Data centre operators need a power shelf for Open Rack V3 racks. It is a drawer one rack unit high that turns three-phase mains into 50 V DC for the servers. A technician must be able to replace a failed rectifier from the front while the others stay live.

The rectifiers are standard 3 kW, 60 A units, 73.5 x 40 x 520 mm, for 200 to 277 V. They are 96.5% efficient and have a 40 mm fan at the front and a keyway 19 wide, 8 high and 20 long under the rear edge, but come without handle or latch. Their connectors part at up to 50 N. A monitoring module, replaceable in the same way, reports through four RJ45 ports at the front.

The rack has ledges at 48 mm pitch, posts 538 to 541 mm apart with a latch opening in each, and stops 727 mm behind the shelf's front edge. The front edge of its vertical 48 V busbar is 68 mm behind those stops, and takes up to 100 N to engage or release. Mains arrives at the rear on the standard seven-pin connector, 3 x 32 A. The shelf, too, goes in and out without tools.

The maker is a sheet-metal shop that buys in its electronics. Its brake keeps one inside radius per sheet thickness for ordinary bends, and assembly is by hand.

| Target | Limit |
|---|---|
| Output | at least 16 kW; 13 kW with one rectifier failed |
| Body | at most 537 wide, 47 high |
| Busbar off the shelf's centre, sideways | 2.5 mm each way |
| Releasing any latch | under 20 N |
| Air, front to rear | at most 15 °C rise at full output |
| Rear vents | stop a 6 mm ball |
| Moulded plastics, insulation | V-0 |
| Full mass | 25 kg |
| Factory cost without rectifiers | $250 |
| Volume | 10,000 a year |

The designer's answer:

**What the brief loads on the shelf**

- Current: six rectifiers at 60 A give 360 A.
- Heat: 18,000 x (1/0.965 - 1) = 653 W. A rise of 15 °C needs 653 / (1.2 x 1005 x 15) = 0.036 m³/s of air.
- Withdrawal: a 25 kg shelf at a friction of 0.3 needs 74 N, plus 100 N for the busbar. That is about 90 N at each side.

**Fitting 18 kW into one rack unit**

1. **Six rectifiers side by side, monitor at the far left.** Five give only 15 kW, and 12 kW after a failure. Seven at 77.5 mm pitch need 542.5 mm, wider than the shelf. Six take 465 of the 534.6 mm between the walls, which leaves room for a 47 mm monitor and a narrow channel at each side for the rack latches.

2. **Thin ribbed sheet.** The height adds up as floor 1.2, floor ribs 1.1, rectifier 40, play 0.7, lid ribs 2 and lid 1: 46 mm. With 2 mm sheet for tray and lid it would be 47.8 mm, over the limit, and about 5.6 kg heavier, which also breaks the mass limit. The ribs stiffen the sheet and carry the units. Galvanised DX51D is left unpainted, since the data hall is dry and the cost limit leaves no reason for stainless steel.

3. **Bay walls of 1 mm steel, spot-welded to the floor.** There are 46 feet. Riveting them would take 46 countersunk holes and rivets, all set by hand. Two tenons on each wall fit slots in the floor and set its position. Embossed guides leave a rectifier 0.6 mm of play across.

**Swapping a live unit with one hand**

4. **A leaf latch beside a fixed handle.** A 0.6 mm leaf of 301 spring steel carries a catch that enters a window in the bay wall. The thumb presses a green tab toward the handle while the fingers pull. Release takes about 4 N, an estimate to be tested. The monitor uses the same latch. At the connector's 50 N the 7 x 1.5 mm handle strap bends at 50 x 39.5 / 8 / 2.63 = 94 MPa; 304 yields at 210. The sockets are touch-proof and join earth first.

5. **A ramp at the front of the bay, a stop at the rear.** A lanced ramp, 7 mm long at 9°, lifts the unit 1.1 mm on to the floor ribs. At the rear a lance at y = 500 runs in a keyway under the unit and stops it. An inverted unit has no keyway there and stops about 20 mm short, before its plug can mate.

**Carrying 360 A to a busbar that may be off centre**

6. **A backplane with two copper bars.** Separate cables would mean twelve of about 25 mm² with 24 hand-made terminations, and would still need something to hold the sockets. The board cannot carry the total alone: a 0.1 mm copper plane over its full 166 mm depth is only 17 mm². Each 30 x 5 bar, less a 6 mm stud hole, has 120 mm², so even the whole 360 A through one section is 3.0 A/mm².

7. **A floating clip on braids.** A rigid 30 x 5 bar, 128 mm long and bent 2.5 mm edgewise, would push back with 3 x 110,000 x 11,250 x 2.5 / 128³, about 4,400 N. The clip therefore floats 3 mm each way on shoulder screws, fed by 120 mm² braids at 3 A/mm². It sits on a nose that reaches 64 mm behind the shelf, and takes in 718.5 + 64 + 33 - (727 + 68) = 20.5 mm of the busbar.

8. **Mains shared by pairs.** Each of the inlet's three supply pairs feeds two rectifiers. At 200 V that is 2 x 3000 / 0.965 / 200 = 31 A, within 32 A if the power factor is at least 0.98, which the rectifier's data must confirm. Earth has its own stud in the rear wall, with leads on to the tray and the backplane.

**Holding the shelf without tools**

9. **One-piece spring latches inside the walls.** A pivoted hook would need a pin and a separate spring in a channel only 7 mm wide at the right. A 1.2 mm half-hard stainless leaf does both jobs. It is bent 3° further at its root before fitting, so that it presses on the wall. Its catch stands 4.5 mm out of the wall. Squeezing a pull ring draws it in until it meets a prop on the next bay wall, at about 7 N (an estimate). Stress at its first rivet hole is 7 x 200.5 / 5.02 = 280 MPa; half-hard 304 yields at about 760.

**Letting the air out**

10. **Hexagons across the rear wall.** There are 338, 5 mm across flats, with an area of 7,300 mm². If all the air passed through them it would move at 5 m/s. An 80 x 30 passage also feeds the perforated nose. A foam dam at the right and the monitor's bracket at the left shut the ways back to the front.

**Making the pieces**

- Tray, nose, monitor bracket: pierced and blanked from coil, then bent on the brake.
- Lid: turret-punched, which runs the 480 mm ribs without a die of that length. Its hemmed front edge asks for soft DC01, zinc-plated after bending.
- Bay walls, rear wall, rear cover, nose cover, monitor carrier: progressive dies. Collars for the lid's screws are drawn and tapped in the bay walls.
- Rack latches, unit latches, handle straps: progressive dies. Pull rings: bent from 4 mm stainless wire and closed into the rack latches.
- Grips, tabs, divider noses, monitor handle: moulded PC-ABS V0, with the grips and tabs moulded over their steel.
- Busbars: pierced, blanked and tinned.
- Insulating films and foam: cut on steel-rule dies.
- Bought: rectifiers, sockets, busbar clip, inlet, braids, RJ45 jack, fasteners.

**Assembly**

1. Solder the sockets to the backplane; bolt on the busbars; add their cover and the nylon pillars.
2. Press nuts and standoffs into the tray; rivet in the rack latches.
3. Weld in the bay walls; fit the foam dam and the monitor's bracket and socket.
4. Lay the insulating sheet. Slide the backplane in from the rear, under the tails of the bay walls, and screw it down. Fit the braids.
5. Rivet in the rear wall with its inlet; add the nose, drop in the clip and connect the mains and earth wires.
6. Screw down the lid, snap on the divider noses, then fit the rear cover and the nose cover.
7. Screw a handle and a latch to each rectifier, then slide in the monitor and the rectifiers.

**Check against the brief**

| Target | Verdict |
|---|---|
| Output | Met: 18 kW, and 15 kW with one failed |
| Body | Met at nominal size but for the clip: 537 wide, so the tray's width tolerance must all run inward; 46.2 high over the labels, though the clip can hang 1 mm below the floor at the low end of its float. That makes 47.2, so its downward float must shrink by 0.2 mm |
| Posts up to 541 mm apart | To be tested: with the shelf against one post, the far catch overlaps its opening by only 0.5 mm, on a rounded corner; the near one holds fully. Either that one is shown to hold the shelf alone, or the catches need a square-cut face |
| Busbar off centre | Met by the float, 3 mm each way, but not for a clip left at the far end of its float. The busbar is at least as thick as the 5.4 mm between the contacts, so the mouth needs 3 + 2.5 + 2.7 = 8.2 mm to each side and has 7.5. It must widen, or springs must centre the clip; then this is to be tested |
| Latch release | To be tested: estimates are 4 N for a unit, 7 N for the shelf |
| Air rise | To be tested: the fans should give about 67 l/s, and 55 with one stopped |
| Rear vents | Met: hexagons 5 mm, nose holes 3.4, nose slots 3.6. The rear wall's ends are 34 mm high, which leaves at most 5 mm at its corners; 32 would leave 6 at the upper ones. The nose's slot for the clip is 30 mm wide over the reach of the clip's 24 mm neck and 25 mm above it. That leaves (25 - 24) / 2 + 3 = 3.5 mm beside the clip there, where 30 would leave 6, and keeps the whole float. Just above and below the clip's flange the gap stays within 3 + 3 / √2 = 5.1 mm, since round holes hold the float to 3 mm in any direction |
| V-0 | Met by the grades chosen for mouldings and insulating films; those of the foam and of the sleeves on wires and braids are still to be fixed |
| Mass | Met, at about 21 kg, if a rectifier weighs the assumed 1.5 kg; (25 - 21) / 6 = 0.67 kg more is the most each may add. To be weighed |
| Cost | Not costed, and still to be priced against the $250; unpainted coil steel, six identical dividers and one latch for all seven modules serve it |
| Volume | Not shown: the dies suit it, but the hand assembly has to be timed |

**Trade-offs and open points**

- The bays have no flaps, so an empty one needs a blank, not yet drawn, to keep air from leaking through it.
- The lid takes 67 screws. They tie it to every bay wall, but opening it is slow.
- Squeezing the left pull ring beyond about 12 N bends its strap on until it presses the monitor's tab, which could release the monitor. So the strap must be stiffened, or a stop put before the tab.
- The monitor's floor clears the welded feet by only 0.1 mm. Its rear edge is turned up to ride over them.
- The rack latch bends half-hard strip at a radius of one thickness. This needs a bend test on the purchased coil.

design.py (build123d, millimetres) builds the pieces and their assembly, and ends with product, the parts list, where each made piece names the folder of its shop programs. Its other words: bodies: what moves as one, the first standing still; joins: how the copies of a body hold; joints: a tree, each at 0 in the pose drawn; after: joints that move first; stops: copies that meet at the end of a range; cables: drawn only; order: each copy with the way it comes from, and how far; show: about six seconds of the product at work; comes_out: pulls right out; limbs: a latch, tab or flap that bends as part of its piece; yearly: how many are made in a year; spec: the ratings, loads, sizes and flows of such a product; tools: tool points with their payload. Part 1 of 2:

FILE: design.py
"""1OU Open Rack V3 power shelf, 18 kW: six hot-swap rectifiers and a monitor on one 50 V bus."""
from math import atan, cos, degrees, radians, sin, tan

from build123d import *


# Chassis; the origin is the middle of the floor's front edge
WIDTH, HEIGHT, DEPTH = 537, 46, 718.5  # Open Rack V3, 1OU
T, TRAY_T = 1, 1.2  # sheet; bends have an inside radius of one thickness, unless another is named
WALL, INSIDE, WALL_TOP = WIDTH / 2, WIDTH / 2 - TRAY_T, HEIGHT - T
SIDES = (-1, 1)
ROWS = [11 + 100 * i for i in range(7)]  # the lid's screws
RIBS = [y + 50 for y in ROWS[:-1]]
RIB_L, RIB_W, LID_RIB = 480, 40, 2
FLOOR_RIBS, FLOOR_RIB_L, FLOOR_RIB = [(x, y) for x in (-167, 0, 167) for y in RIBS[:-1]], 157, 1.1
LID_Y, SEAM, FLANGE, HEM, HEM_R, RELIEF = 3.5, 634, 11.5, 5.5, 0.5, 1.5
EAR_L, EAR_Z = 18, (3, 31)
EAR_LIP = 2.7  # turned in at 45 degrees, which leaves the rack latch room to move
REAR_TAB_L, REAR_TAB_Z = 8.5, (14.5, 31)
FINGER_Y, FINGER_Z, FINGER_SLOT = (2.5, 16), (4.8, 13), 1.5
SLOT_Y, SLOT_L, SLOT_W = 623, 15, 5
RECESS_AT, RECESS_L, RECESS_W, RECESS_H = (-236, 14), 26, 9, 1
DIMPLE_X, DIMPLE_Y, DIMPLE_D, DIMPLE_H = 258, 670, 9, 1.5
TONGUES, TONGUE_W, TONGUE_L, JOGGLE = (-200, -100, 100, 200), 14, 10, 25
LABEL_T, LABEL_Y, LABEL_L = 0.2, 673.5, 58
WHITE_X, WHITE_W, YELLOW_X, YELLOW_W = 0, 122, 88, 32

# Flush fasteners: (hole, countersink, cone)
RIVET_SINK, M3_SINK, M4_SINK = (3.1, 5.5, 120), (3.2, 5.6, 120), (4.2, 7, 120)
RIVET_HOLE = 3.4  # in the inner sheet, with play for the bends between
M3_CLINCH, M4_CLINCH = (3, 4.2, 6.3, 1.5), (4, 5.4, 7.9, 2)  # self-clinching nuts: (thread, hole, body, height)
COLLAR_H = 1  # drawn and tapped M3, for the lid's screws
STANDOFF_D, STANDOFF_H = 4.2, 8

# Bays
UNIT_W, UNIT_H, UNIT_L = 73.5, 40, 520  # Open Rack V3 rectifier
UNIT_Z = TRAY_T + FLOOR_RIB
MID, PITCH, PLAY = UNIT_Z + UNIT_H / 2, 77.5, 0.3
BAYS = [-166.5 + PITCH * i for i in range(6)]
DIVIDERS = [BAYS[0] + PITCH * (i - 0.5) for i in range(7)]
WEB_Y, WEB_Z, TAIL_Z = 3, (3.5, 42.7), 33
TAB_W, TAB_L, COLLAR_X = 10, 11.5, 6.5
FEET = [24, *[y + 32 for y in RIBS[:-1]]]  # behind the ramps and behind each floor rib, and clear of the top tabs for the weld gun
TENON_L, TENON_Y = 8, (ROWS[0], UNIT_L - 10)  # set the walls in slots of the floor
GUIDE_Y, GUIDE_L, GUIDE_W = (118, 275, 432), 145, 5
GUIDE_H = (PITCH - UNIT_W - T) / 2 - PLAY
GUIDES = [(-1, MID + 9), (1, MID - 9)]  # (side, height)
BARB_L, BARB_W, BARB_H = 3, 7, 0.6  # hooks into the latch's seat
CAP_W, CAP_LEG, CAP_FORK = T + 2 * GUIDE_H, 10, (10, 18)
CAP_Z = (TRAY_T - MID, UNIT_H / 2)  # a divider's nose stands on the floor, which keeps its fork level with the latch's catch
STOP_W, STOP_L, KEYWAY_Y = 16, 9, UNIT_L - 20  # the stop lies in a keyway, and keeps an upturned unit from going home
RAMP_Y, RAMP_L, RAMP_W, RAMP_RISE = 8, 7, 36, 9  # lifts a unit from the sill to the floor ribs
LEAD_L, LEAD_H = 10, 3  # bevel at a unit's rear edges
DAM_Y, DAM_T = 349.5, 8  # shuts the channel beside the last bay

# Latch and handle of a unit
LEAF_T, LEAF_W, LEAF_R, LEAF_Y, LEAF_ROOT = 0.6, 12, 2.4, (-17, 62), 44
LEAF_HOLES, LEAF_TURN, TONGUE_H, SHOULDER_Y = (48, 57), 5, 6.4, 6
LEAF_X = LEAF_R + LEAF_T / 2  # from the unit's left face
CATCH_Y, CATCH_H, CATCH_W = (13, 15, 24), 3, LEAF_W + 2 * (LEAF_R + LEAF_T)  # shoulder, crest and foot of the ramp
SEAT_Y, SEAT_W = (CATCH_Y[0] - 1, CATCH_Y[2] + 2), CATCH_W + 2
CHANNEL = 8.2  # room for the leaf to bend
THUMB_Y, THUMB_H, THUMB_T, STEM_T, STEM_H = (-23, -7), 14, 4.4, 3, 8.8
STEM_END = CATCH_Y[0] - 2  # the stem stiffens the tongue where it meets its stop
STRAP_T, STRAP_W, STRAP_H, STRAP_L, STRAP_SCREW = 1.5, 41, 7, 21, -3.5
GRIP_W, GRIP_WALL = 34, 1.2

# Rectifier, about the middle of its face
FAN, FAN_L, FAN_BORE, FAN_HOLES = 40, 28, 38, 32  # fan 40
GRILLE, SPOKE = [(19, 15.2), (14, 10), (8.8, 4.5)], 1.2
FAN_SCREWS = [(a * FAN_HOLES / 2, b * FAN_HOLES / 2) for a in SIDES for b in SIDES]
LAMP_X, LAMP_Z = -26.5, (13.5, 7.5)
FACE_NOTCHES, NOTCH_W, NOTCH_H = [(24, 17.5), (-21.5, -17.5), (21.5, -17.5)], 2, 3
EMI_W, EMI_L, EMI_T, EMI_FINGERS, EMI_SQUEEZE = 56, 12, 0.15, 7, 0.2
CONVERTER_Y = (70, UNIT_L - 30)
PLUG_W, PLUG_H, PLUG_L = 60, 7, 13
SOCKET_WALL, SOCKET_Y, FUNNEL = 3, (UNIT_L + 2, UNIT_L + 27), 1.8
SOCKET_FLOAT, PEG_D, PEGS = 0.6, 3, [(s * 28, UNIT_L + 9) for s in SIDES]  # the pegs take the mating force

# Rack latches, about the wall's inner face
RACK_T, RACK_Z, RACK_W, RACK_STRAP, RACK_KNEE = 1.2, 22, 13, 20, 3
RACK_LEAF, RACK_ROOT, RACK_STEP, RACK_END = 24, 150, 3, 198
RACK_FREE = 3  # the leaf is bent so many degrees further at its root: 4 N at the ring lift it off the wall
RACK_RIVETS = [(y, RACK_Z) for y in (166, 190)]  # flush, since stainless steel cracks when it is welded to zinc
RACK_RIB, RACK_RIB_Y = (84, 8, 1.2), 50  # (length, width, height), and its middle behind the catch: it stiffens the leaf
BUMP_Y, BUMP_H = (14, 20, 30), 5.7  # face, crest, foot of the ramp
RACK_TRAVEL, PROP_Y, PROP_W = 5.1, 18, 5  # a prop, lanced from the next bay wall, stops the crest 0.6 inside the shelf's side
PROP_TIP, RACK_TURN = INSIDE + BUMP_H - RACK_T - RACK_TRAVEL, degrees(RACK_TRAVEL / (RACK_ROOT - PROP_Y + T / 2))
RING_AT, RING_L, RING_H, RING_D, RING_GAP = (-1.8, -34.5), 40.5, 28, 4, 12
JOG_L, JOG = 16.5, 15  # shallow, so that it keeps off the monitor's tab
CURL, CURL_R = 280, RING_D / 2 + 0.05

# Monitor, about the middle of its face at the floor of its bay
MON_W, MON_L, MON_LATCH = 47, 324, 17
MON_WALL = DIVIDERS[0] - MON_W - (PITCH - UNIT_W)
MON_X = (MON_WALL + DIVIDERS[0]) / 2
MON_GUIDE_Y, MON_GUIDE_L = (105, 245), 120
MON_ROWS, MON_STOP = [27, *ROWS[1:4]], MON_L - 3
MON_FEET, MON_TENON_Y = [MON_ROWS[0] + 15, *FEET[1:4]], (TENON_Y[0], MON_STOP - 10)
SKID_L, SKID_RISE = 8, 12  # the carrier's floor is turned up at its rear, and rides over the feet of the bay's walls
MON_SEAT_W = 2.6  # a slot for each cheek of its catch
STOPS = [(x, KEYWAY_Y) for x in BAYS] + [(MON_X, MON_STOP)]  # lanced from the floor
CARD_X, CARD_W, CARD_T, CARD_Y = 2.5, 36, 1.6, (2, MON_L - 5)
EDGE_W, EDGE_END = 17, MON_L + 8
CARD_SCREWS = [(CARD_X + s * 9, y) for y, s in ((40, -1), (40, 1), (170, 0), (300, -1), (300, 1))]
JACK_W, JACK_H, JACK_Y, JACK_Z, PORT_PITCH = 31, 25.4, (-1, 28), STANDOFF_H + CARD_T, (14, 11.6)
PORT_W, PORT_H, PORT_L, PORT_KEYS = 11.9, 6.85, 14, ((6.3, 1.6), (3.5, 2.8))  # RJ45
BAIL_W, BAIL_L, BAIL_BAR, BAIL_H, BAIL_Z, BAIL_R = 38, 21, 4.4, 5.6, 4.9, 15
BAIL_PILOT = (1.7, 6.5)
BAIL_SCREWS = [s * (BAIL_W - BAIL_BAR) / 2 for s in SIDES]
BRACKET_RIVETS = [(333, 9), (333, 29)]
BRACKET_FOOT = [(MON_X + 16, MON_L + 7)]
BRACKET_SCREWS = [(364 + 127.5 * i, 10.7) for i in range(3)]
BRACKET_Z, DUCT_Y, DUCT_Z, DUCT_W = (3.5, 34), (350, 628), 22, 24
PICKUP = (MON_X + CARD_X, UNIT_Z + STANDOFF_H + CARD_T / 2)  # the monitor's socket
PICKUP_W, PICKUP_H, PICKUP_L, PICKUP_EARS, PICKUP_EAR_T = 22, 9, 18, 16.5, 7.5
PICKUP_FLOAT, PICKUP_SHOULDER = 0.8, 4

# Backplane and bus
BOARD_X, BOARD_Y, BOARD_T = (-213, 259), (UNIT_L + 4, 690), 2
BOARD_TOP = STANDOFF_H + BOARD_T
SOCKET_Z = BOARD_TOP + SOCKET_WALL + PLUG_H / 2
PLUG_Z = SOCKET_Z - SOCKET_FLOAT / 2  # low in its socket, since a unit can rise but not sink
BOARD_SCREWS = [(x + 31, y) for y in (555, 684) for x in BAYS]
TERMINAL_X, TERMINAL_Y, TERMINAL_PITCH = 10, 566, 9.52  # from each bay's middle
HEADER_AT = (-208, 584)
EARTH_TERMINAL = (236, 612)
LOOM_Y, LOOM_Z, LOOM_PITCH = 594, 23, 4.5  # the mains wires
SADDLES, SADDLE_HOLE, SADDLE_ROOM = [(x, LOOM_Y) for x in (-111, 0, 96, 205)], 4.8, (19, 18)
FILM_T = 0.5
BAR_W, BAR_T, BAR_L = 30, 5, 394
BAR_Y, BAR_BOLTS = (625, 661), (-185, -115, -45, 45, 115, 185)  # plus and return
BUS_BOLTS = [(x, y) for y in BAR_Y for x in BAR_BOLTS]
LINK_W, LINK_T, LINK_X, LINK_HOLES, LINK_END, LINK_ARCH = 32, 5, 18, (-7.5, 7.5), 753, 7
LINKS = [(LINK_X, BAR_Y[0]), (-LINK_X, BAR_Y[1])]
LINK_PALM, BRAID_T = (-8, 12), 9  # the pressed end, about its studs; 30 x 7 of braid in a sleeve of 1
M4_WASHER, M6_WASHER = (4.3, 9, 1), (6.4, 14, 1.5)  # DIN 6796, pressed flat
LARGE_WASHER, PILLAR_AF = (4.3, 12, 1), 8
BAR_TOP = BOARD_TOP + BAR_T
PILLAR_L = WALL_TOP - BAR_TOP - M4_CLINCH[3]  # pillars cap the bars' nuts, and carry the lid and the rear cover at their seam

# Rear wall, nose, clip and inlet
AXIS_Z, REAR_ROW = HEIGHT / 2, DEPTH - 6.5
REAR_RIVETS = [(REAR_ROW, AXIS_Z + s * 10) for s in SIDES]
COVER_SCREWS = [(x, REAR_ROW) for x in (-230, -54, 54, 230)]
SILL_RIVETS = [(x, REAR_ROW) for x in (-180, -60, 60, 180)]
VENT, VENT_PITCH, VENT_FIELDS = 5, 6, [(-156, 33), (79, 7), (189, 3), (236, 7)]  # hexagons; (middle, columns)
PASSAGE_W, PASSAGE_Z = 80, (8, 38)
NOSE_W, NOSE_END, NOSE_FOOT = 87, DEPTH + 64, 13
NOSE_FEET = [(s * (NOSE_W / 2 + 7.5), AXIS_Z + dz) for s in SIDES for dz in (-11, 11)]
NOSE_SCREWS = (DEPTH + 10, NOSE_END - 9)
MESH_D, MESH_PITCH, GILL_L, GILL_W = 3.4, 5, 12, 3.6
CLIP_SLOT, CLIP_JAW, CLIP_L, CLIP_H, CLIP_NECK = 8, 8, 33, 42, (24, 22)  # Open Rack V3 48 V busbar
CLIP_FLOAT, CLIP_FLANGE, CLIP_SCREW, CLIP_SHOULDER, TAIL_T = 3, 4, 29, 5.5, 6
INLET_X, INLET_W, INLET_H, INLET_Y, INLET_EARS, INLET_PITCH = 140, 58, 20, (-20, 22), 34, 7.5  # Open Rack V3 seven-pin inlet
EARTH_X, BOND_Y = 205, 665  # earth studs in the rear wall and the right wall
TOOTHED_T, LUG_T, LUG_L, EARTH_NUT_H = 0.6, 1.7, 18, 5
SECOND_LUG = TOOTHED_T + LUG_T + EARTH_NUT_H  # the supply's earth has a nut of its own

SIDE_Z, NOSE_SCREW_Z = HEIGHT - 7, HEIGHT - 6.5
UP, DOWN, FRONT, REAR = (0, 0, 1), (0, 0, -1), (0, -1, 0), (0, 1, 0)
ON_FLOOR = (Align.CENTER, Align.CENTER, Align.MIN)


def facing(point, way):
    """A place whose z axis points that way; its x axis runs fore and aft on a side face, else across."""
    return Location(Plane(point, x_dir=REAR if way[0] else (1, 0, 0), z_dir=way))


def on_wall(side, spots, x=WALL, way=1):
    return [facing((side * x, y, z), (side * way, 0, 0)) for y, z in spots]


def on_level(z, spots, way=UP):
    return [facing((x, y, z), way) for x, y in spots]


def on_end(y, spots, way):
    return [facing((x, y, z), way) for x, z in spots]


def about(middle, size):
    return middle - size / 2, middle + size / 2


def mesh(middle, pitch, columns, rows):
    """The centres of a field of staggered holes."""
    return [(middle[0] + pitch * (i - (columns - 1 - j % 2) / 2), middle[1] + pitch * sin(radians(60)) * (j - (rows - 1) / 2))
            for j in range(rows) for i in range(columns - j % 2)]


def block(x, y, z, mode=Mode.ADD):
    """A box between three pairs of limits."""
    with Locations(tuple(sum(pair) / 2 for pair in (x, y, z))):
        Box(*(abs(b - a) for a, b in (x, y, z)), mode=mode)


def folded(axis, span, points, t=T, r=None, curl=None):
    """A strip of folded sheet over a span of an axis. Its middle runs through the points, and may end in a curl (radius, degrees)."""
    plane = {"x": Plane.YZ.offset(min(span)), "y": Plane.XZ.offset(-max(span)), "z": Plane.XY.offset(min(span))}[axis]
    at, *corners = map(Vector, points)
    radius, ways = (r or t) + t / 2, [(b - a).normalized() for a, b in zip([at, *corners], corners)]
    with BuildLine() as middle:
        for corner, way, onward in zip(corners, ways, ways[1:]):
            turn = way.get_signed_angle(onward, Vector(UP))
            at = JernArc(Line(at, corner - way * radius * tan(radians(abs(turn) / 2))) @ 1, way, radius, turn) @ 1
        Line(at, corners[-1])
        if curl:
            JernArc(corners[-1], ways[-1], curl[0] + t / 2, curl[1])
    with BuildPart() as strip:
        with BuildSketch(plane):
            for edge in middle.edges():
                add(Face(edge.offset_2d(t / 2, side=Side.LEFT)) + Face(edge.offset_2d(t / 2, side=Side.RIGHT)))
        extrude(amount=abs(span[1] - span[0]))
    return strip.part


def pad(length, width, h):
    """The body of an emboss: a round-ended top on walls of 45 degrees."""
    with BuildPart() as body:
        with BuildSketch():
            SlotOverall(length + 2 * h, width + 2 * h) if length > width else Circle(width / 2 + h)
        extrude(amount=h, taper=45)
    return body.part


def emboss(places, length, width, h, t=T):
    form = pad(length, width, h)
    with Locations(*places):
        add(form)
        add(Pos(Z=-t) * form, mode=Mode.SUBTRACT)


def pierce(places, d, t=T):
    with Locations(*places):
        Hole(d / 2, t)


def countersink(places, sink, t=T):
    with Locations(*places):
        CounterSinkHole(sink[0] / 2, sink[1] / 2, t, sink[2])


def turned(*points):
    """A solid of revolution about z, from its (radius, z) outline."""
    with BuildPart() as body:
        with BuildSketch(Plane.XZ):
            Polygon(*points, align=None)
        revolve(axis=Axis.Z)
    return body.part


def collars(places):
    with Locations(*places):
        Cylinder((3 + T) / 2, COLLAR_H, align=ON_FLOOR)
        Hole(3 / 2, T + 0.1)


def lead_in(end, z, width):
    """The wedge that a bevel takes off a unit's upper rear edge."""
    with BuildPart() as wedge:
        with BuildSketch(Plane.YZ):
            Polygon((end - LEAD_L, z), (end, z - LEAD_H), (end, z), align=None)
        extrude(amount=width / 2, both=True)
    return wedge.part


SIDE_SCREWS = [(y, SIDE_Z) for y in ROWS]
SIDE_COLLARS = [p for s in SIDES for p in on_wall(s, SIDE_SCREWS, INSIDE - T, -1)]
LID_SCREWS = [(x - COLLAR_X, y) for x in DIVIDERS for y in ROWS] + [(MON_WALL + COLLAR_X, y) for y in MON_ROWS]
DIVIDER_COLLARS = on_level(WALL_TOP - T, [(-COLLAR_X, y) for y in ROWS], DOWN)
MON_COLLARS = on_level(WALL_TOP - T, [(COLLAR_X, y) for y in MON_ROWS], DOWN)
TENONS = [(x, y) for x in DIVIDERS for y in TENON_Y] + [(MON_WALL, y) for y in MON_TENON_Y]
DIMPLES = [(s * DIMPLE_X, DIMPLE_Y) for s in SIDES]
GUIDE_RIBS = [facing((s * T / 2, y, z), (s, 0, 0)) for s, z in GUIDES for y in GUIDE_Y]
MON_GUIDE_RIBS = [facing((T / 2, y, GUIDES[1][1]), (1, 0, 0)) for y in MON_GUIDE_Y]
RACK_RIB_AT = Pos(-RACK_T / 2, BUMP_Y[2]) * Rot(Z=degrees(atan(RACK_STEP / (RACK_ROOT - BUMP_Y[2])))) * facing((-RACK_T / 2, RACK_RIB_Y, 0), (-1, 0, 0))
HEM_X = (MON_WALL + 1, DIVIDERS[-1] - 2)
FLAPS = [(2.5 - INSIDE, HEM_X[0] - RELIEF), (HEM_X[1] + RELIEF, INSIDE - 2.5)]  # over the rack latches
LUG_TOP = WALL_TOP - DIMPLE_H
LUG_NUTS = on_level(LUG_TOP - TRAY_T, DIMPLES, DOWN)
LATCHES = [(x - UNIT_W / 2, MID) for x in BAYS] + [(MON_X - MON_W / 2, UNIT_Z + MON_LATCH)]


def make_tray():
    x, z = WALL - TRAY_T / 2, TRAY_T / 2
    ear = z * sin(radians(45)) - EAR_L
    with BuildPart() as tray:
        add(folded("y", (0, DEPTH), [(-x, WALL_TOP), (-x, z), (x, z), (x, WALL_TOP)], TRAY_T))
        for s in SIDES:
            wall = (s * INSIDE, s * WALL)
            add(folded("z", EAR_Z, [(s * x, 0), (s * x, ear + EAR_LIP), (s * (x - EAR_LIP), ear)], TRAY_T))
            block(wall, (DEPTH, DEPTH + REAR_TAB_L), REAR_TAB_Z)
            block(wall, about(DIMPLE_Y, 20), (LUG_TOP - 3.5, WALL_TOP), Mode.SUBTRACT)  # lug for the rear cover
            add(folded("y", about(DIMPLE_Y, 16), [(s * x, AXIS_Z), (s * x, LUG_TOP - z), (s * (DIMPLE_X - 6), LUG_TOP - z)], TRAY_T))
            block(wall, (BUMP_Y[0] - 1.5, BUMP_Y[2] + 1), about(RACK_Z, RACK_W + 2), Mode.SUBTRACT)
            block(wall, FINGER_Y, FINGER_Z, Mode.SUBTRACT)  # finger, left flat: it presses on nothing
            block(wall, (0, FINGER_Y[1] - FINGER_SLOT), (FINGER_Z[0] + FINGER_SLOT, FINGER_Z[1] - FINGER_SLOT))
            countersink(on_wall(s, SIDE_SCREWS), M3_SINK, TRAY_T)
            countersink(on_wall(s, RACK_RIVETS + REAR_RIVETS), RIVET_SINK, TRAY_T)
        countersink(on_wall(-1, BRACKET_RIVETS), RIVET_SINK, TRAY_T)
        countersink(on_wall(-1, BRACKET_SCREWS), M4_SINK, TRAY_T)
        pierce(LUG_NUTS, M3_CLINCH[1], TRAY_T)
        pierce(on_wall(1, [(BOND_Y, AXIS_Z)]), 5, TRAY_T)
        emboss(on_level(TRAY_T, FLOOR_RIBS), FLOOR_RIB_L, RIB_W, FLOOR_RIB, TRAY_T)
        for bay, y in STOPS:
            block(about(bay, STOP_W), (y + z - STOP_L, y + z), (0, TRAY_T), Mode.SUBTRACT)
            block(about(bay, STOP_W), (y, y + TRAY_T), (z, z + STOP_L))
            block(about(bay, RAMP_W), (RAMP_Y, RAMP_Y + RAMP_L), (0, TRAY_T), Mode.SUBTRACT)
            with Locations(Pos(bay, RAMP_Y) * Rot(X=RAMP_RISE)):
                block(about(0, RAMP_W), (0, RAMP_L), (0, TRAY_T))
        for wall, y in TENONS:
            block(about(wall, T + 0.2), about(y, TENON_L + 0.4), (0, TRAY_T), Mode.SUBTRACT)
        countersink(on_level(0, SILL_RIVETS + BRACKET_FOOT, DOWN), RIVET_SINK, TRAY_T)
        pierce(on_level(TRAY_T, BOARD_SCREWS), STANDOFF_D, TRAY_T)
    return tray.part

def make_lid():
    x, z, low = INSIDE - T / 2, HEIGHT - T / 2, HEIGHT - FLANGE
    with BuildPart() as lid:
        add(folded("y", (LID_Y, SEAM), [(-x, low), (-x, z), (x, z), (x, low)]))
        add(folded("x", HEM_X, [(HEM, z - T - 2 * HEM_R), (T + HEM_R, z - T - 2 * HEM_R)], curl=(HEM_R, -180)))
        block(HEM_X, (T + HEM_R, HEM), (WALL_TOP, HEIGHT))
        for span in FLAPS:
            add(folded("x", span, [(HEM, z), (T / 2, z), (T / 2, low)]))
        emboss(on_level(WALL_TOP, [(0, y) for y in RIBS], DOWN), RIB_L, RIB_W, LID_RIB)
        emboss(on_level(WALL_TOP, [RECESS_AT], DOWN), RECESS_L, RECESS_W, RECESS_H)
        with BuildSketch(Plane.XY.offset(HEIGHT)):
            with Locations(*[(bay, SLOT_Y) for bay in BAYS]):
                RectangleRounded(SLOT_W, SLOT_L, 1)
            with Locations((RECESS_AT[0] + 3, RECESS_AT[1])):
                SlotArc(Edge.make_circle(15, start_angle=-20, end_angle=20), 3)
        extrude(amount=-T, mode=Mode.SUBTRACT)
        countersink(on_level(HEIGHT, LID_SCREWS), M3_SINK)
        collars(SIDE_COLLARS)
    return lid.part


def make_rear_cover():
    front, z = SEAM + 0.4, HEIGHT - T / 2
    step = SEAM + 1  # the tongues step down behind the seam and pass under the lid
    with BuildPart() as cover:
        with BuildSketch(Plane.XY.offset(WALL_TOP)):
            with Locations((0, (front + DEPTH) / 2)):
                RectangleRounded(WIDTH, DEPTH - front, 1)
            with Locations(*[(x, front) for x in TONGUES]):
                Rectangle(TONGUE_W + 3, TONGUE_L, mode=Mode.SUBTRACT)
        extrude(amount=T)
        for x in TONGUES:
            add(folded("x", about(x, TONGUE_W), [(front + TONGUE_L, z), (step + T / tan(radians(JOGGLE)), z), (step, z - T), (step - TONGUE_L, z - T)]))
        emboss(on_level(WALL_TOP, DIMPLES, DOWN), DIMPLE_D, DIMPLE_D, DIMPLE_H)
        pierce(on_level(HEIGHT - DIMPLE_H, DIMPLES), 3.4)
        countersink(on_level(HEIGHT, COVER_SCREWS), M3_SINK)
    return cover.part


def make_label(width):
    with BuildPart() as label:
        with BuildSketch():
            RectangleRounded(width, LABEL_L, 2)
        extrude(amount=LABEL_T)
    return label.part


def bay_wall(way, top_rows, feet, tenons, end):
    """The web of a bay's wall, with its tabs bent one way and its tenons."""
    web, tip = about(0, T), way * TAB_L
    block(web, (WEB_Y, end), WEB_Z)
    for rows, z in ((top_rows, WALL_TOP - T / 2), (feet, TRAY_T + T / 2)):
        for y in rows:
            add(folded("y", about(y, TAB_W), [(0, TAIL_Z), (0, z), (tip, z)]))
    for y in tenons:
        block(web, about(y, TENON_L), (0.2, WEB_Z[0]))


def rack_prop(way, reach):
    """Stands in the hollow of a rack latch's catch, so that no force on the ring levers the catch out again."""
    block(about(0, T), (PROP_Y, PROP_Y + reach), about(RACK_Z, PROP_W), Mode.SUBTRACT)
    block((0, way * reach), about(PROP_Y, T), about(RACK_Z, PROP_W))


def make_divider(last=False):
    with BuildPart() as divider:
        bay_wall(-1, ROWS, FEET, TENON_Y, UNIT_L)
        if last:  # no unit latches here: the rack latch's strap swings through a notch
            block(about(0, T), (WEB_Y, BUMP_Y[0] + 1), about(RACK_Z, RACK_STRAP + 2), Mode.SUBTRACT)
            rack_prop(1, PROP_TIP - DIVIDERS[-1])
        else:
            block(about(0, T), SEAT_Y, about(MID, SEAT_W), Mode.SUBTRACT)
        block(about(0, T), (UNIT_L, ROWS[-1] + TAB_W / 2), (TAIL_Z, WEB_Z[1]))  # tail over the backplane
        emboss(GUIDE_RIBS, GUIDE_L, GUIDE_W, GUIDE_H)
        collars(DIVIDER_COLLARS)
    return divider.part


def make_monitor_wall():
    with BuildPart() as wall:
        bay_wall(1, MON_ROWS, MON_FEET, MON_TENON_Y, MON_STOP)
        for s in SIDES:
            block(about(0, T), SEAT_Y, about(UNIT_Z + MON_LATCH + s * (SEAT_W - MON_SEAT_W) / 2, MON_SEAT_W), Mode.SUBTRACT)
        rack_prop(-1, PROP_TIP + MON_WALL)
        emboss(MON_GUIDE_RIBS, MON_GUIDE_L, GUIDE_W, GUIDE_H)
        collars(MON_COLLARS)
    return wall.part


def make_air_dam():
    with BuildPart() as dam:
        with BuildSketch():
            RectangleRounded(DAM_T, WALL_TOP - TRAY_T, 2, align=(Align.MIN, Align.MIN))  # the corner follows the tray's bend
        extrude(amount=DAM_T)
    return dam.part


BARB_Y = (SEAT_Y[0] + 0.2, SEAT_Y[0] + 0.2 + BARB_L)


def make_divider_nose():
    outer, inner = CAP_W / 2, T / 2 + 0.05
    with BuildPart() as cap:
        block(about(0, CAP_W), (0, WEB_Y), CAP_Z)
        fillet(cap.edges().filter_by(Axis.Z).group_by(Axis.Y)[0], 1.3)
        block((T / 2, outer), (0, WEB_Y), (-CAP_FORK[0], CAP_FORK[0]), Mode.SUBTRACT)  # way for the latch's catch
        block((-outer, -inner), (WEB_Y, BARB_Y[1]), about(0, BARB_W))  # snap arm
        for s in SIDES:
            block((inner, outer), (WEB_Y, CAP_LEG), [s * h for h in CAP_FORK])
        with BuildSketch():
            Polygon((-inner, BARB_Y[0]), (-inner, BARB_Y[1]), (BARB_H - inner, BARB_Y[0] + 0.6), (BARB_H - inner, BARB_Y[0]), align=None)
        extrude(amount=BARB_W / 2, both=True)
    return cap.part


def make_rack_latch():
    m, heading = -RACK_T / 2, Vector(sin(radians(JOG)), -cos(radians(JOG)))
    start = Vector(RING_AT) + Vector(CURL_R + RACK_T / 2, 0).rotate(Axis.Z, JOG)
    tail = [(m, RACK_END), (m, RACK_ROOT + 2 * RACK_STEP), (m - RACK_STEP, RACK_ROOT)]  # the step leaves the leaf room to bow
    catch = [(m, BUMP_Y[2]), (m + BUMP_H, BUMP_Y[1]), (m + BUMP_H, BUMP_Y[0]), (m, BUMP_Y[0])]
    with BuildPart() as latch:
        add(folded("z", about(0, RACK_LEAF), [*tail, *catch, (m, RACK_KNEE), start - heading * JOG_L, start], RACK_T, curl=(CURL_R, -CURL)))
        for s in SIDES:
            block((-10, 10), (BUMP_Y[0] - 4, BUMP_Y[2] + 4), (s * RACK_W / 2, s * RACK_LEAF), Mode.SUBTRACT)
            block((-10, 10), (2 * RING_AT[1], BUMP_Y[0]), (s * RACK_STRAP / 2, s * RACK_LEAF), Mode.SUBTRACT)
        emboss([RACK_RIB_AT], *RACK_RIB, RACK_T)
        pierce(on_wall(1, [(y, 0) for y, _ in RACK_RIVETS], 0), RIVET_SINK[0], RACK_T)
    return latch.part


def ring_bends(splay):
    """Half the ring from the middle of its bar: (straight, then bend). Its legs are splayed until they are closed into the curl."""
    return [(RING_H / 2 - RING_D, 90 - splay), (RING_L - 2 * RING_D + RING_D * radians(splay), 90), ((RING_H - RING_GAP) / 2 - RING_D, 0)]


def ring_wire(splay):
    at, way = Vector(-RING_L, 0), Vector(0, 1)
    with BuildLine() as wire:
        for straight, angle in ring_bends(splay):
            at = Line(at, at + way * straight) @ 1
            if angle:
                at, way = JernArc(at, way, RING_D, -angle) @ 1, way.rotate(Axis.Z, -angle)
        mirror(about=Plane.XZ)
    return Plane.YZ * wire.wire()


def make_pull_ring(splay=0):
    wire = ring_wire(splay)
    with BuildPart() as ring:
        with BuildSketch(wire ^ 0):
            Circle(RING_D / 2)
        sweep(path=wire)
    return ring.part


def make_rear_wall():
    x, y, reach = INSIDE - T / 2, DEPTH - T / 2, DEPTH - 12.5
    low, high = TRAY_T + T / 2, WALL_TOP - T / 2
    with BuildPart() as vent:
        with BuildSketch():
            RegularPolygon(VENT / 2, 6, major_radius=False, rotation=30)
        extrude(amount=T)
    with BuildPart() as wall:
        add(folded("x", about(0, 2 * INSIDE - 18), [(reach, low), (y, low), (y, high), (reach, high)]))
        add(folded("z", about(AXIS_Z, 34), [(-x, reach), (-x, y), (x, y), (x, reach)]))  # high enough to stop a 6 mm ball at the corners
        with BuildSketch(Plane.XZ.offset(-DEPTH)):
            with Locations((0, AXIS_Z)):
                RectangleRounded(PASSAGE_W, PASSAGE_Z[1] - PASSAGE_Z[0], 2)
            with Locations((INLET_X, AXIS_Z)):
                RectangleRounded(INLET_W + 2 * PLAY, INLET_H + 2 * PLAY, 1)
            with Locations((EARTH_X, AXIS_Z)):
                Circle(5 / 2)
        extrude(amount=T, mode=Mode.SUBTRACT)
        pierce(WALL_NUTS, M3_CLINCH[1])
        pierce(on_level(TRAY_T + T, SILL_RIVETS) + [p for s in SIDES for p in on_wall(s, REAR_RIVETS, INSIDE)], RIVET_HOLE)
        with Locations(*on_end(DEPTH, [spot for x, columns in VENT_FIELDS for spot in mesh((x, AXIS_Z), VENT_PITCH, columns, 7)], FRONT)):
            add(vent.part, mode=Mode.SUBTRACT)
    return wall.part


INLET_SCREWS = [(INLET_X + s * INLET_EARS, AXIS_Z) for s in SIDES]
CLIP_SCREWS = [(s * CLIP_SCREW, AXIS_Z) for s in SIDES]
NOSE_SIDE = [(y, NOSE_SCREW_Z) for y in NOSE_SCREWS]
WALL_NUTS = on_end(DEPTH - T, NOSE_FEET + INLET_SCREWS, FRONT) + on_level(WALL_TOP - T, COVER_SCREWS, DOWN)
NOSE_NUTS = on_end(NOSE_END - TRAY_T, CLIP_SCREWS, FRONT)
NOSE_COVER_NUTS = [p for s in SIDES for p in on_wall(s, NOSE_SIDE, NOSE_W / 2 - TRAY_T - T, -1)]


def make_nose():
    x, z, end = (NOSE_W - TRAY_T) / 2, TRAY_T / 2, NOSE_END - TRAY_T / 2
    with BuildPart() as nose:
        add(folded("y", (DEPTH + 3, NOSE_END - 3), [(-x, WALL_TOP), (-x, z), (x, z), (x, WALL_TOP)], TRAY_T))
        add(folded("x", about(0, NOSE_W - 6), [(DEPTH + PLAY, z), (end, z), (end, HEIGHT)], TRAY_T))
        for s in SIDES:
            add(folded("z", about(AXIS_Z, 34), [(s * x, DEPTH + 10), (s * x, DEPTH + z), (s * (NOSE_W / 2 + NOSE_FOOT), DEPTH + z)], TRAY_T))
            countersink(on_wall(s, NOSE_SIDE, NOSE_W / 2), M3_SINK, TRAY_T)
        with BuildSketch(Plane.YZ):
            with Locations(((DEPTH + NOSE_END) / 2 + 1, 20)), GridLocations(GILL_L + 1.8, GILL_W + 3.4, 4, 4):
                SlotOverall(GILL_L, GILL_W)
        extrude(amount=NOSE_W / 2, both=True, mode=Mode.SUBTRACT)
        block(about(0, CLIP_NECK[0] + 2 * CLIP_FLOAT), about(end, TRAY_T), about(AXIS_Z, CLIP_NECK[1] + 2 * CLIP_FLOAT), Mode.SUBTRACT)
        block(about(0, CLIP_NECK[0] + 1), about(end, TRAY_T), (AXIS_Z, HEIGHT), Mode.SUBTRACT)  # the neck drops in here; narrow, to stop a 6 mm ball beside the clip
        pierce(on_end(DEPTH + TRAY_T, NOSE_FEET, REAR), 3.4, TRAY_T)
        pierce(NOSE_NUTS, M3_CLINCH[1], TRAY_T)
    return nose.part


def make_nose_cover():
    x, z, low = NOSE_W / 2 - TRAY_T - T / 2, HEIGHT - T / 2, HEIGHT - FLANGE
    span = (DEPTH + PLAY, NOSE_END - TRAY_T)
    with BuildPart() as cover:
        add(folded("y", span, [(-x, low), (-x, z), (x, z), (x, low)]))
        pierce(NOSE_COVER_NUTS, M3_CLINCH[1])
        pierce(on_level(HEIGHT, mesh((0, sum(span) / 2), MESH_PITCH, 15, 13)), MESH_D)
    return cover.part


PICKUP_SCREWS = [(PICKUP[0] + s * PICKUP_EARS, PICKUP[1]) for s in SIDES]
BRACKET_NUTS = on_wall(-1, BRACKET_SCREWS, INSIDE - T, -1)


def make_monitor_bracket():
    x, y, right = T / 2 - INSIDE, MON_L + T / 2, MON_X + MON_W / 2
    with BuildPart() as bracket:
        add(folded("z", BRACKET_Z, [(x, DUCT_Y[0] - 8), (x, y), (right, y)]))
        add(folded("x", (x + 5, right), [(y, WALL_TOP - 0.5), (y, TRAY_T + T / 2), (y + 11.5, TRAY_T + T / 2)]))  # shuts the bay against air
        block(about(x, T), (DUCT_Y[0] - 8, DUCT_Y[0]), (BRACKET_Z[0], DUCT_Z - 3))
        add(folded("y", DUCT_Y, [(x, BRACKET_Z[0]), (x, DUCT_Z), (x + DUCT_W, DUCT_Z)]))  # duct for the signal cable
        block(about(PICKUP[0], PICKUP_W + 2 * PICKUP_FLOAT), about(y, T), about(PICKUP[1], PICKUP_H + 2 * PICKUP_FLOAT), Mode.SUBTRACT)
        pierce(on_end(MON_L, PICKUP_SCREWS, FRONT), PICKUP_SHOULDER + 2 * PICKUP_FLOAT)
        pierce(on_wall(-1, BRACKET_RIVETS, INSIDE) + on_level(TRAY_T + T, BRACKET_FOOT), RIVET_HOLE)
        pierce(BRACKET_NUTS, M4_CLINCH[1])
    return bracket.part


def make_insulator():
    with BuildPart() as film:
        with BuildSketch():
            with Locations((sum(BOARD_X) / 2, sum(BOARD_Y) / 2 + 1)):
                RectangleRounded(BOARD_X[1] - BOARD_X[0] + 6, BOARD_Y[1] - BOARD_Y[0] + 6, 3)
            with Locations(*BOARD_SCREWS):
                Circle(STANDOFF_D / 2 + 0.5, mode=Mode.SUBTRACT)
        extrude(amount=FILM_T)
    return film.part


def make_bar_cover():
    with BuildPart() as film:
        with BuildSketch():
            with Locations((0, sum(BAR_Y) / 2)):
                RectangleRounded(BAR_L + 8, BAR_Y[1] - BAR_Y[0] + BAR_W + 7, 3)
            with Locations(*BUS_BOLTS):
                Circle(M4_CLINCH[2] / 2 + 0.5, mode=Mode.SUBTRACT)
            with Locations(*[(x, y + sum(LINK_PALM) / 2) for x, y in LINKS]):
                RectangleRounded(LINK_W + 2, LINK_PALM[1] - LINK_PALM[0] + 2, 1, mode=Mode.SUBTRACT)
        extrude(amount=FILM_T)
    return film.part


def make_backplane():
    with BuildPart() as board:
        with BuildSketch():
            with Locations((sum(BOARD_X) / 2, sum(BOARD_Y) / 2)):
                Rectangle(BOARD_X[1] - BOARD_X[0], BOARD_Y[1] - BOARD_Y[0])
            with Locations(*BOARD_SCREWS):
                Circle(3.2 / 2, mode=Mode.SUBTRACT)
            with Locations(*[(bay + x, y) for bay in BAYS for x, y in PEGS]):
                Circle(PEG_D / 2 + 0.05, mode=Mode.SUBTRACT)
            with Locations(*BUS_BOLTS):
                Circle(4.3 / 2, mode=Mode.SUBTRACT)
            with Locations(*SADDLES):
                Circle(SADDLE_HOLE / 2, mode=Mode.SUBTRACT)
        extrude(amount=BOARD_T)
    return board.part


def make_busbar():
    with BuildPart() as bar:
        with BuildSketch():
            RectangleRounded(BAR_L, BAR_W, 3)
            with Locations(*[(x, 0) for x in BAR_BOLTS]):
                Circle(M4_CLINCH[1] / 2, mode=Mode.SUBTRACT)
            with Locations(*[(LINK_X + x, 0) for x in LINK_HOLES]):
                Circle(6 / 2, mode=Mode.SUBTRACT)  # clinch studs M6
        extrude(amount=BAR_T)
    return bar.part


def make_latch():
    edge = CATCH_W / 2 - LEAF_T / 2
    with BuildPart() as latch:
        block(about(LEAF_X, LEAF_T), LEAF_Y, about(0, TONGUE_H))
        block(about(LEAF_X, LEAF_T), (SHOULDER_Y, LEAF_Y[1]), about(0, LEAF_W - 0.4))
        add(folded("y", CATCH_Y[::2], [(-CATCH_H, -edge), (LEAF_X, -edge), (LEAF_X, edge), (-CATCH_H, edge)], LEAF_T, LEAF_R))
        with BuildSketch():  # lead-in
            Polygon((0, CATCH_Y[2]), (-CATCH_H, CATCH_Y[2]), (-CATCH_H, CATCH_Y[1]), align=None)
        extrude(amount=CATCH_W / 2, both=True, mode=Mode.SUBTRACT)
        pierce(on_wall(1, [(y, 0) for y in (*LEAF_HOLES, LEAF_Y[0] + 4)], LEAF_X), 2.7)
    return latch.part


def make_thumb_tab(latch):
    with BuildPart() as tab:
        with BuildSketch(Plane.YZ.offset(LEAF_X)):
            with Locations((sum(THUMB_Y) / 2, 0)):
                RectangleRounded(THUMB_Y[1] - THUMB_Y[0], THUMB_H, 2)
        extrude(amount=THUMB_T / 2, both=True)
        fillet(tab.edges().filter_by(Plane.YZ), 0.8)
        block(about(LEAF_X, STEM_T), (THUMB_Y[1], STEM_END), about(0, STEM_H))
        add(latch, mode=Mode.SUBTRACT)
    return tab.part


def make_handle():
    x, y = (STRAP_W - STRAP_T) / 2, STRAP_T / 2 - STRAP_L
    with BuildPart() as handle:
        add(folded("z", about(0, STRAP_H), [(-x, 0), (-x, y), (x, y), (x, 0)], STRAP_T))
        pierce([p for s in SIDES for p in on_wall(s, [(STRAP_SCREW, 0)], x)], 2.7)
    return handle.part

def make_handle_grip(handle):
    with BuildPart() as grip:
        block(about(0, GRIP_W), about(STRAP_T / 2 - STRAP_L, STRAP_T + 2 * GRIP_WALL), about(0, STRAP_H + 2 * GRIP_WALL))
        fillet(grip.edges().filter_by(Axis.X), 0.7)
        add(handle, mode=Mode.SUBTRACT)
    return grip.part


MON_LAND = facing((T - MON_W / 2, sum(LEAF_HOLES) / 2, MON_LATCH), (1, 0, 0))
LAND_L, LAND_W = 17, 8  # seat of the latch


def make_monitor_carrier():
    x, left, knee = (MON_W - T) / 2, -MON_W / 2, MON_STOP - SKID_L
    tip, end = MON_STOP - T / 2 * sin(radians(SKID_RISE)), knee - 2 * T
    skid = [(tip, T / 2 + (tip - knee) * tan(radians(SKID_RISE))), (knee, T / 2)]
    with BuildPart() as carrier:
        add(folded("y", (2.5, end), [(-x, UNIT_H), (-x, T / 2), (x, T / 2), (x, UNIT_H)]))
        add(folded("x", about(0, MON_W - 5), [*skid, (T / 2, T / 2), (T / 2, UNIT_H)]))
        block(about(0, MON_W), (0, T), (3, UNIT_H))
        add(lead_in(end, UNIT_H, MON_W), mode=Mode.SUBTRACT)
        block(about(CARD_X, JACK_W + 2 * PLAY), (0, T), (JACK_Z - PLAY, JACK_Z + JACK_H + PLAY), Mode.SUBTRACT)
        block((left, left + CHANNEL + 0.4), (0, T), about(MON_LATCH, CATCH_W + 0.6), Mode.SUBTRACT)
        block((left, left + T), SEAT_Y, about(MON_LATCH, SEAT_W), Mode.SUBTRACT)
        emboss([MON_LAND], LAND_L, LAND_W, LEAF_R - T)
        pierce(on_wall(1, [(y, MON_LATCH) for y in LEAF_HOLES], left + LEAF_R), 2.7)
        pierce(on_end(0, [(x, BAIL_Z) for x in BAIL_SCREWS], FRONT), 2.4)
        pierce(on_level(T, CARD_SCREWS), STANDOFF_D)
    return carrier.part


def make_monitor_handle():
    with BuildPart() as bail:
        with BuildSketch() as plan:
            RectangleRounded(BAIL_W, 2 * BAIL_L, BAIL_R)
            offset(amount=-BAIL_BAR, mode=Mode.SUBTRACT)
        extrude(amount=BAIL_H / 2, both=True, taper=1)
        split(bisect_by=Plane.XZ)
        pierce(on_end(0, [(x, 0) for x in BAIL_SCREWS], REAR), *BAIL_PILOT)
    return bail.part


def make_monitor_board():
    with BuildPart() as board:
        with BuildSketch() as plan:
            with Locations((CARD_X, sum(CARD_Y) / 2)):
                Rectangle(CARD_W, CARD_Y[1] - CARD_Y[0])
            with Locations((CARD_X, (CARD_Y[1] + EDGE_END) / 2)):
                Rectangle(EDGE_W, EDGE_END - CARD_Y[1])
            fillet(plan.vertices().group_by(Axis.Y)[1], 1)
            with Locations(*CARD_SCREWS):
                Circle(3.2 / 2, mode=Mode.SUBTRACT)
        extrude(amount=CARD_T)
    return board.part


# Bought units

PORTS = [(sx * PORT_PITCH[0] / 2, sz) for sx in SIDES for sz in SIDES]
JACK_LAMPS = [[(x + s * 4.6, sz * (JACK_H / 2 - 1.9)) for x, sz in PORTS] for s in SIDES]
JACK_LAMP = (2.6, 1.8)


def make_jack():
    """The shield of the four-port jack, about the middle of its face."""
    with BuildPart() as jack:
        block(about(0, JACK_W), JACK_Y, about(0, JACK_H))
        block(about(0, JACK_W - 1), (JACK_Y[0] + 0.4, JACK_Y[1] - 0.4), about(0, JACK_H - 1), Mode.SUBTRACT)
        for s in SIDES:  # earthing tabs, pressed in by the carrier's face
            for z in SIDES:
                block((s * JACK_W / 2, s * (JACK_W / 2 + PLAY)), (0, 3), about(z * JACK_H / 4, 3))
        cut_ports()
    return jack.part


def make_jack_body():
    with BuildPart() as body:
        block(about(0, JACK_W - 1), (JACK_Y[0] + 0.4, JACK_Y[1] - 0.4), about(0, JACK_H - 1))
        cut_ports()
    return body.part


def cut_ports():
    front, top = JACK_Y[0], (PORT_PITCH[1] + PORT_H) / 2
    for x, s in PORTS:
        for w, h in ((PORT_W, -PORT_H), *PORT_KEYS):
            block(about(x, w), (front, front + PORT_L), (s * top, s * (top + h)), Mode.SUBTRACT)
    for x, z in JACK_LAMPS[0] + JACK_LAMPS[1]:
        block(about(x, JACK_LAMP[0]), (front, front + 2), about(z, JACK_LAMP[1]), Mode.SUBTRACT)


def make_jack_lamp():
    with BuildPart() as lamp:
        block(about(0, JACK_LAMP[0]), (JACK_Y[0], JACK_Y[0] + 2), about(0, JACK_LAMP[1]))
    return lamp.part


def make_rectifier():
    left, low, lug = -UNIT_W / 2, -UNIT_H / 2, STRAP_W / 2 - STRAP_T
    pocket = [(CHANNEL, (0, SHOULDER_Y - 1), STEM_H + 1), (CHANNEL, (SHOULDER_Y - 1, LEAF_ROOT), SEAT_W), (LEAF_X + LEAF_T / 2, (LEAF_ROOT, LEAF_Y[1] + 1), SEAT_W)]
    with BuildPart() as case:
        block(about(0, UNIT_W), (0, UNIT_L), about(0, UNIT_H))
        fillet(case.edges().filter_by(Axis.Y), 1)
        block(about(0, UNIT_W - 2 * T), (T, UNIT_L - T), about(0, UNIT_H - 2 * T), Mode.SUBTRACT)
        block(about(0, UNIT_W - 2 * T), CONVERTER_Y, (T + low, -12))  # the converter
        block(about(0, STOP_W + 3 + 2 * T), (KEYWAY_Y - T, UNIT_L), (low, low + STOP_L))
        for flip in (Rot(), Rot(Y=180)):
            add(flip * lead_in(UNIT_L, UNIT_H / 2 - T, UNIT_W - 2 * T))
            add(flip * lead_in(UNIT_L, UNIT_H / 2, UNIT_W), mode=Mode.SUBTRACT)
        block(about(0, STOP_W + 3), (KEYWAY_Y, UNIT_L), (low, low + STOP_L - T), Mode.SUBTRACT)
        for _, (a, b), h in pocket:
            block((left, left + CHANNEL + T), (max(a - T, 0), b + T), about(0, h + 2 * T))
        for deep, span, h in pocket:
            block((left, left + deep), span, about(0, h), Mode.SUBTRACT)
        block(about(0, FAN), (T, T + FAN_L), about(0, FAN), Mode.SUBTRACT)
        with BuildSketch(Plane.XZ):
            for outer, inner in GRILLE:
                Circle(outer)
                Circle(inner, mode=Mode.SUBTRACT)
            with PolarLocations(0, 4, angular_range=180):
                Rectangle(FAN_BORE + 2, SPOKE, mode=Mode.SUBTRACT)
            with Locations(*[(LAMP_X, z) for z in LAMP_Z]):
                Circle(2.5)
            with Locations(*FACE_NOTCHES):
                Rectangle(NOTCH_W, NOTCH_H)
        extrude(amount=-T, mode=Mode.SUBTRACT)
        countersink(on_end(0, FAN_SCREWS, FRONT), M3_SINK)
        with BuildSketch(Plane.XZ.offset(-UNIT_L)):
            with Locations((0, 7)), GridLocations(9.8, 9, 7, 2):
                Rectangle(9, 8.2)
        extrude(amount=T, mode=Mode.SUBTRACT)
        for s in SIDES:
            block((s * lug, s * (lug - 2.5)), (2 * STRAP_SCREW, T), about(0, STRAP_H))
            block((s * lug, s * (lug + STRAP_T)), (0, T), about(0, STRAP_H))
            pierce(on_wall(s, [(STRAP_SCREW, 0)], lug), 2.5, 3)
        pierce(on_wall(1, [(y, 0) for y in LEAF_HOLES], left + LEAF_X), 2.5, 5.5)
    return case.part


def make_emi_fingers():
    """On the rectifier's top; they press on the lid's first rib, and the case on the floor's."""
    z, crest, pitch = EMI_T / 2, WALL_TOP - LID_RIB - UNIT_Z - UNIT_H + EMI_SQUEEZE - EMI_T / 2, EMI_W / EMI_FINGERS
    with BuildPart() as strip:
        add(folded("x", about(0, EMI_W), [(EMI_L / 2 + 4, z), (EMI_L / 2, z), (0, crest), (-EMI_L / 2, 2 * z)], EMI_T, 3))
        for i in range(1, EMI_FINGERS):
            block(about(pitch * i - EMI_W / 2, 0.8), about(0, EMI_L + 1), (0, 2), Mode.SUBTRACT)
    return strip.part


def make_fan():
    with BuildPart() as fan:
        with BuildSketch(Plane.XZ.offset(-T)):
            Rectangle(FAN, FAN)
            Circle(FAN_BORE / 2, mode=Mode.SUBTRACT)
        extrude(amount=-FAN_L)
        with BuildSketch(Plane.XZ.offset(-T - FAN_L)):
            Circle(9)
            Rectangle(FAN_BORE + 1, 1.5)
            Rectangle(1.5, FAN_BORE + 1)
        extrude(amount=3)
        pierce(on_end(T, FAN_SCREWS, FRONT), 3, 8)
    return fan.part


def make_lamp_holder():
    with BuildPart() as holder:
        block(about(LAMP_X, 6), (T, 3), (STEM_H / 2 + 1.5, LAMP_Z[0] + 3))
        with Locations(*on_end(T, [(LAMP_X, z) for z in LAMP_Z], FRONT)):
            Cylinder(2.5, T, align=ON_FLOOR)
            Hole(1.5, T)
    return holder.part


def make_fan_rotor():
    """About z, from its front face."""
    with BuildPart() as rotor:
        with Locations((0, 0, 10)), PolarLocations(FAN_BORE / 3, 5):
            Box(FAN_BORE / 2, 0.8, 22, rotation=(40, 0, 0))
        Cylinder(FAN_BORE / 2 - 0.6, 20, align=ON_FLOOR, mode=Mode.INTERSECT)
        Cylinder(9, FAN_L - 6, align=ON_FLOOR)
    return rotor.part


def make_rectifier_lamp():
    with BuildPart() as lamp:
        Cylinder(1.5, 2.5, align=ON_FLOOR)
        fillet(lamp.edges().group_by(Axis.Z)[-1], 1.2)
    return lamp.part


def make_rectifier_plug():
    with BuildPart() as plug:
        block(about(0, PLUG_W), (UNIT_L, UNIT_L + PLUG_L), about(PLUG_Z - MID, PLUG_H))
        chamfer(plug.edges().group_by(Axis.Y)[-1], 1)
    return plug.part


def mouth(y, z, w, h, deep, lead):
    """A socket's opening toward the front, with its funnel."""
    with BuildPart() as room:
        with BuildSketch(Plane.XZ.offset(-y)):
            with Locations((0, z)):
                Rectangle(w + 2 * lead, h + 2 * lead)
        extrude(amount=-lead, taper=45)
        block(about(0, w), (y, y + deep), about(z, h))
    return room.part


def make_socket():
    with BuildPart() as socket:
        block(about(0, PLUG_W + 2 * SOCKET_WALL), SOCKET_Y, about(SOCKET_Z, PLUG_H + 2 * SOCKET_WALL))
        add(mouth(SOCKET_Y[0], SOCKET_Z, PLUG_W + 2 * SOCKET_FLOAT, PLUG_H + 2 * SOCKET_FLOAT, PLUG_L, FUNNEL), mode=Mode.SUBTRACT)
        with Locations(*on_level(BOARD_TOP, PEGS, DOWN)):
            Cylinder(PEG_D / 2, BOARD_T + 1, align=ON_FLOOR)
    return socket.part


def make_monitor_socket():
    with BuildPart() as socket:
        block(about(0, PICKUP_W), (0, PICKUP_L), about(0, PICKUP_H))
        block(about(0, 2 * PICKUP_EARS + 7), (T, T + PICKUP_EAR_T), about(0, PICKUP_H))
        add(mouth(0, 0, EDGE_W + 0.4, CARD_T + 0.2, EDGE_END - MON_L + 1, FUNNEL), mode=Mode.SUBTRACT)
        pierce(on_end(T, [(s * PICKUP_EARS, 0) for s in SIDES], FRONT), 3, PICKUP_EAR_T)
    return socket.part


def make_link(start):
    """Sleeved braid from a busbar's studs to the clip. It arches so that the clip can float."""
    a, b, z = start + LINK_PALM[1] - 3, LINK_END - 12, BRAID_T / 2 + 1
    path = [(a, z), (a + 5, z), (a + 19, z + LINK_ARCH), (b - 19, z + LINK_ARCH), (b - 5, z), (b, z)]
    with BuildPart() as link:
        add(folded("x", about(0, LINK_W), path, BRAID_T))
        for palm in ([start + y for y in LINK_PALM], (b - 3, LINK_END + 11)):
            block(about(0, LINK_W), palm, (0, LINK_T))
        with Locations(*[(x, LINK_END, -2) for x in LINK_HOLES]):
            Cylinder(5, 4)  # pressed nuts
            Hole(3, 10)
        pierce(on_level(LINK_T, [(x, start) for x in LINK_HOLES]), 6.6, LINK_T)
    return link.part


def make_clip_contact():
    """One pole, about the clip's axis at the nose's end."""
    slot, y = CLIP_SLOT / 2, LINK_END - NOSE_END
    with BuildPart() as contact:
        block((LINK_X - LINK_W / 2, LINK_X + LINK_W / 2), (y - 11, y + 16), about(0, TAIL_T))
        block((slot - 1, slot + 6), (y + 11, CLIP_FLANGE + 3), about(0, CLIP_NECK[1] - 4))
        with BuildSketch(Plane.XY.offset(4 - CLIP_H / 2)):
            Polygon((slot + 4, CLIP_FLANGE), (slot + 4, CLIP_L - 5), (slot + 1, CLIP_L - 5), (slot - 1.3, CLIP_L - 12), (slot, CLIP_FLANGE), align=None)
        extrude(amount=CLIP_H - 8)
        with Locations((0, CLIP_L / 2 + 8, 0)), Locations(*[(slot, 0, 5.7 * (i - 2)) for i in range(5)]):
            Box(10, CLIP_L - 4, 0.8, mode=Mode.SUBTRACT)  # fingers
        pierce(on_level(0, [(LINK_X + x, y) for x in LINK_HOLES]), 6.6, TAIL_T)
    return contact.part


def make_clip(contact):
    slot, outer = CLIP_SLOT / 2, CLIP_SLOT / 2 + CLIP_JAW
    with BuildPart() as clip:
        with BuildSketch():
            Polygon((0, 0), (outer, 0), (outer, CLIP_L), (slot + CLIP_FLOAT + 0.5, CLIP_L), (slot, CLIP_L - 5), (slot, CLIP_FLANGE + 4), (0, CLIP_FLANGE + 4), align=None)
            mirror(about=Plane.YZ)
        extrude(amount=CLIP_H / 2, both=True)
        block(about(0, 2 * CLIP_SCREW + 20), (0, CLIP_FLANGE), about(0, CLIP_NECK[1]))
        block(about(0, CLIP_NECK[0]), (-8, 0), about(0, CLIP_NECK[1]))
        block(about(0, 3), (LINK_END - NOSE_END - 11, 0), about(0, CLIP_NECK[1]))  # barrier between the poles
        pierce(on_end(CLIP_FLANGE, [(x, 0) for x, _ in CLIP_SCREWS], REAR), CLIP_SHOULDER + 2 * CLIP_FLOAT, CLIP_FLANGE)
        add([contact, Rot(Y=180) * contact], mode=Mode.SUBTRACT)
    return clip.part
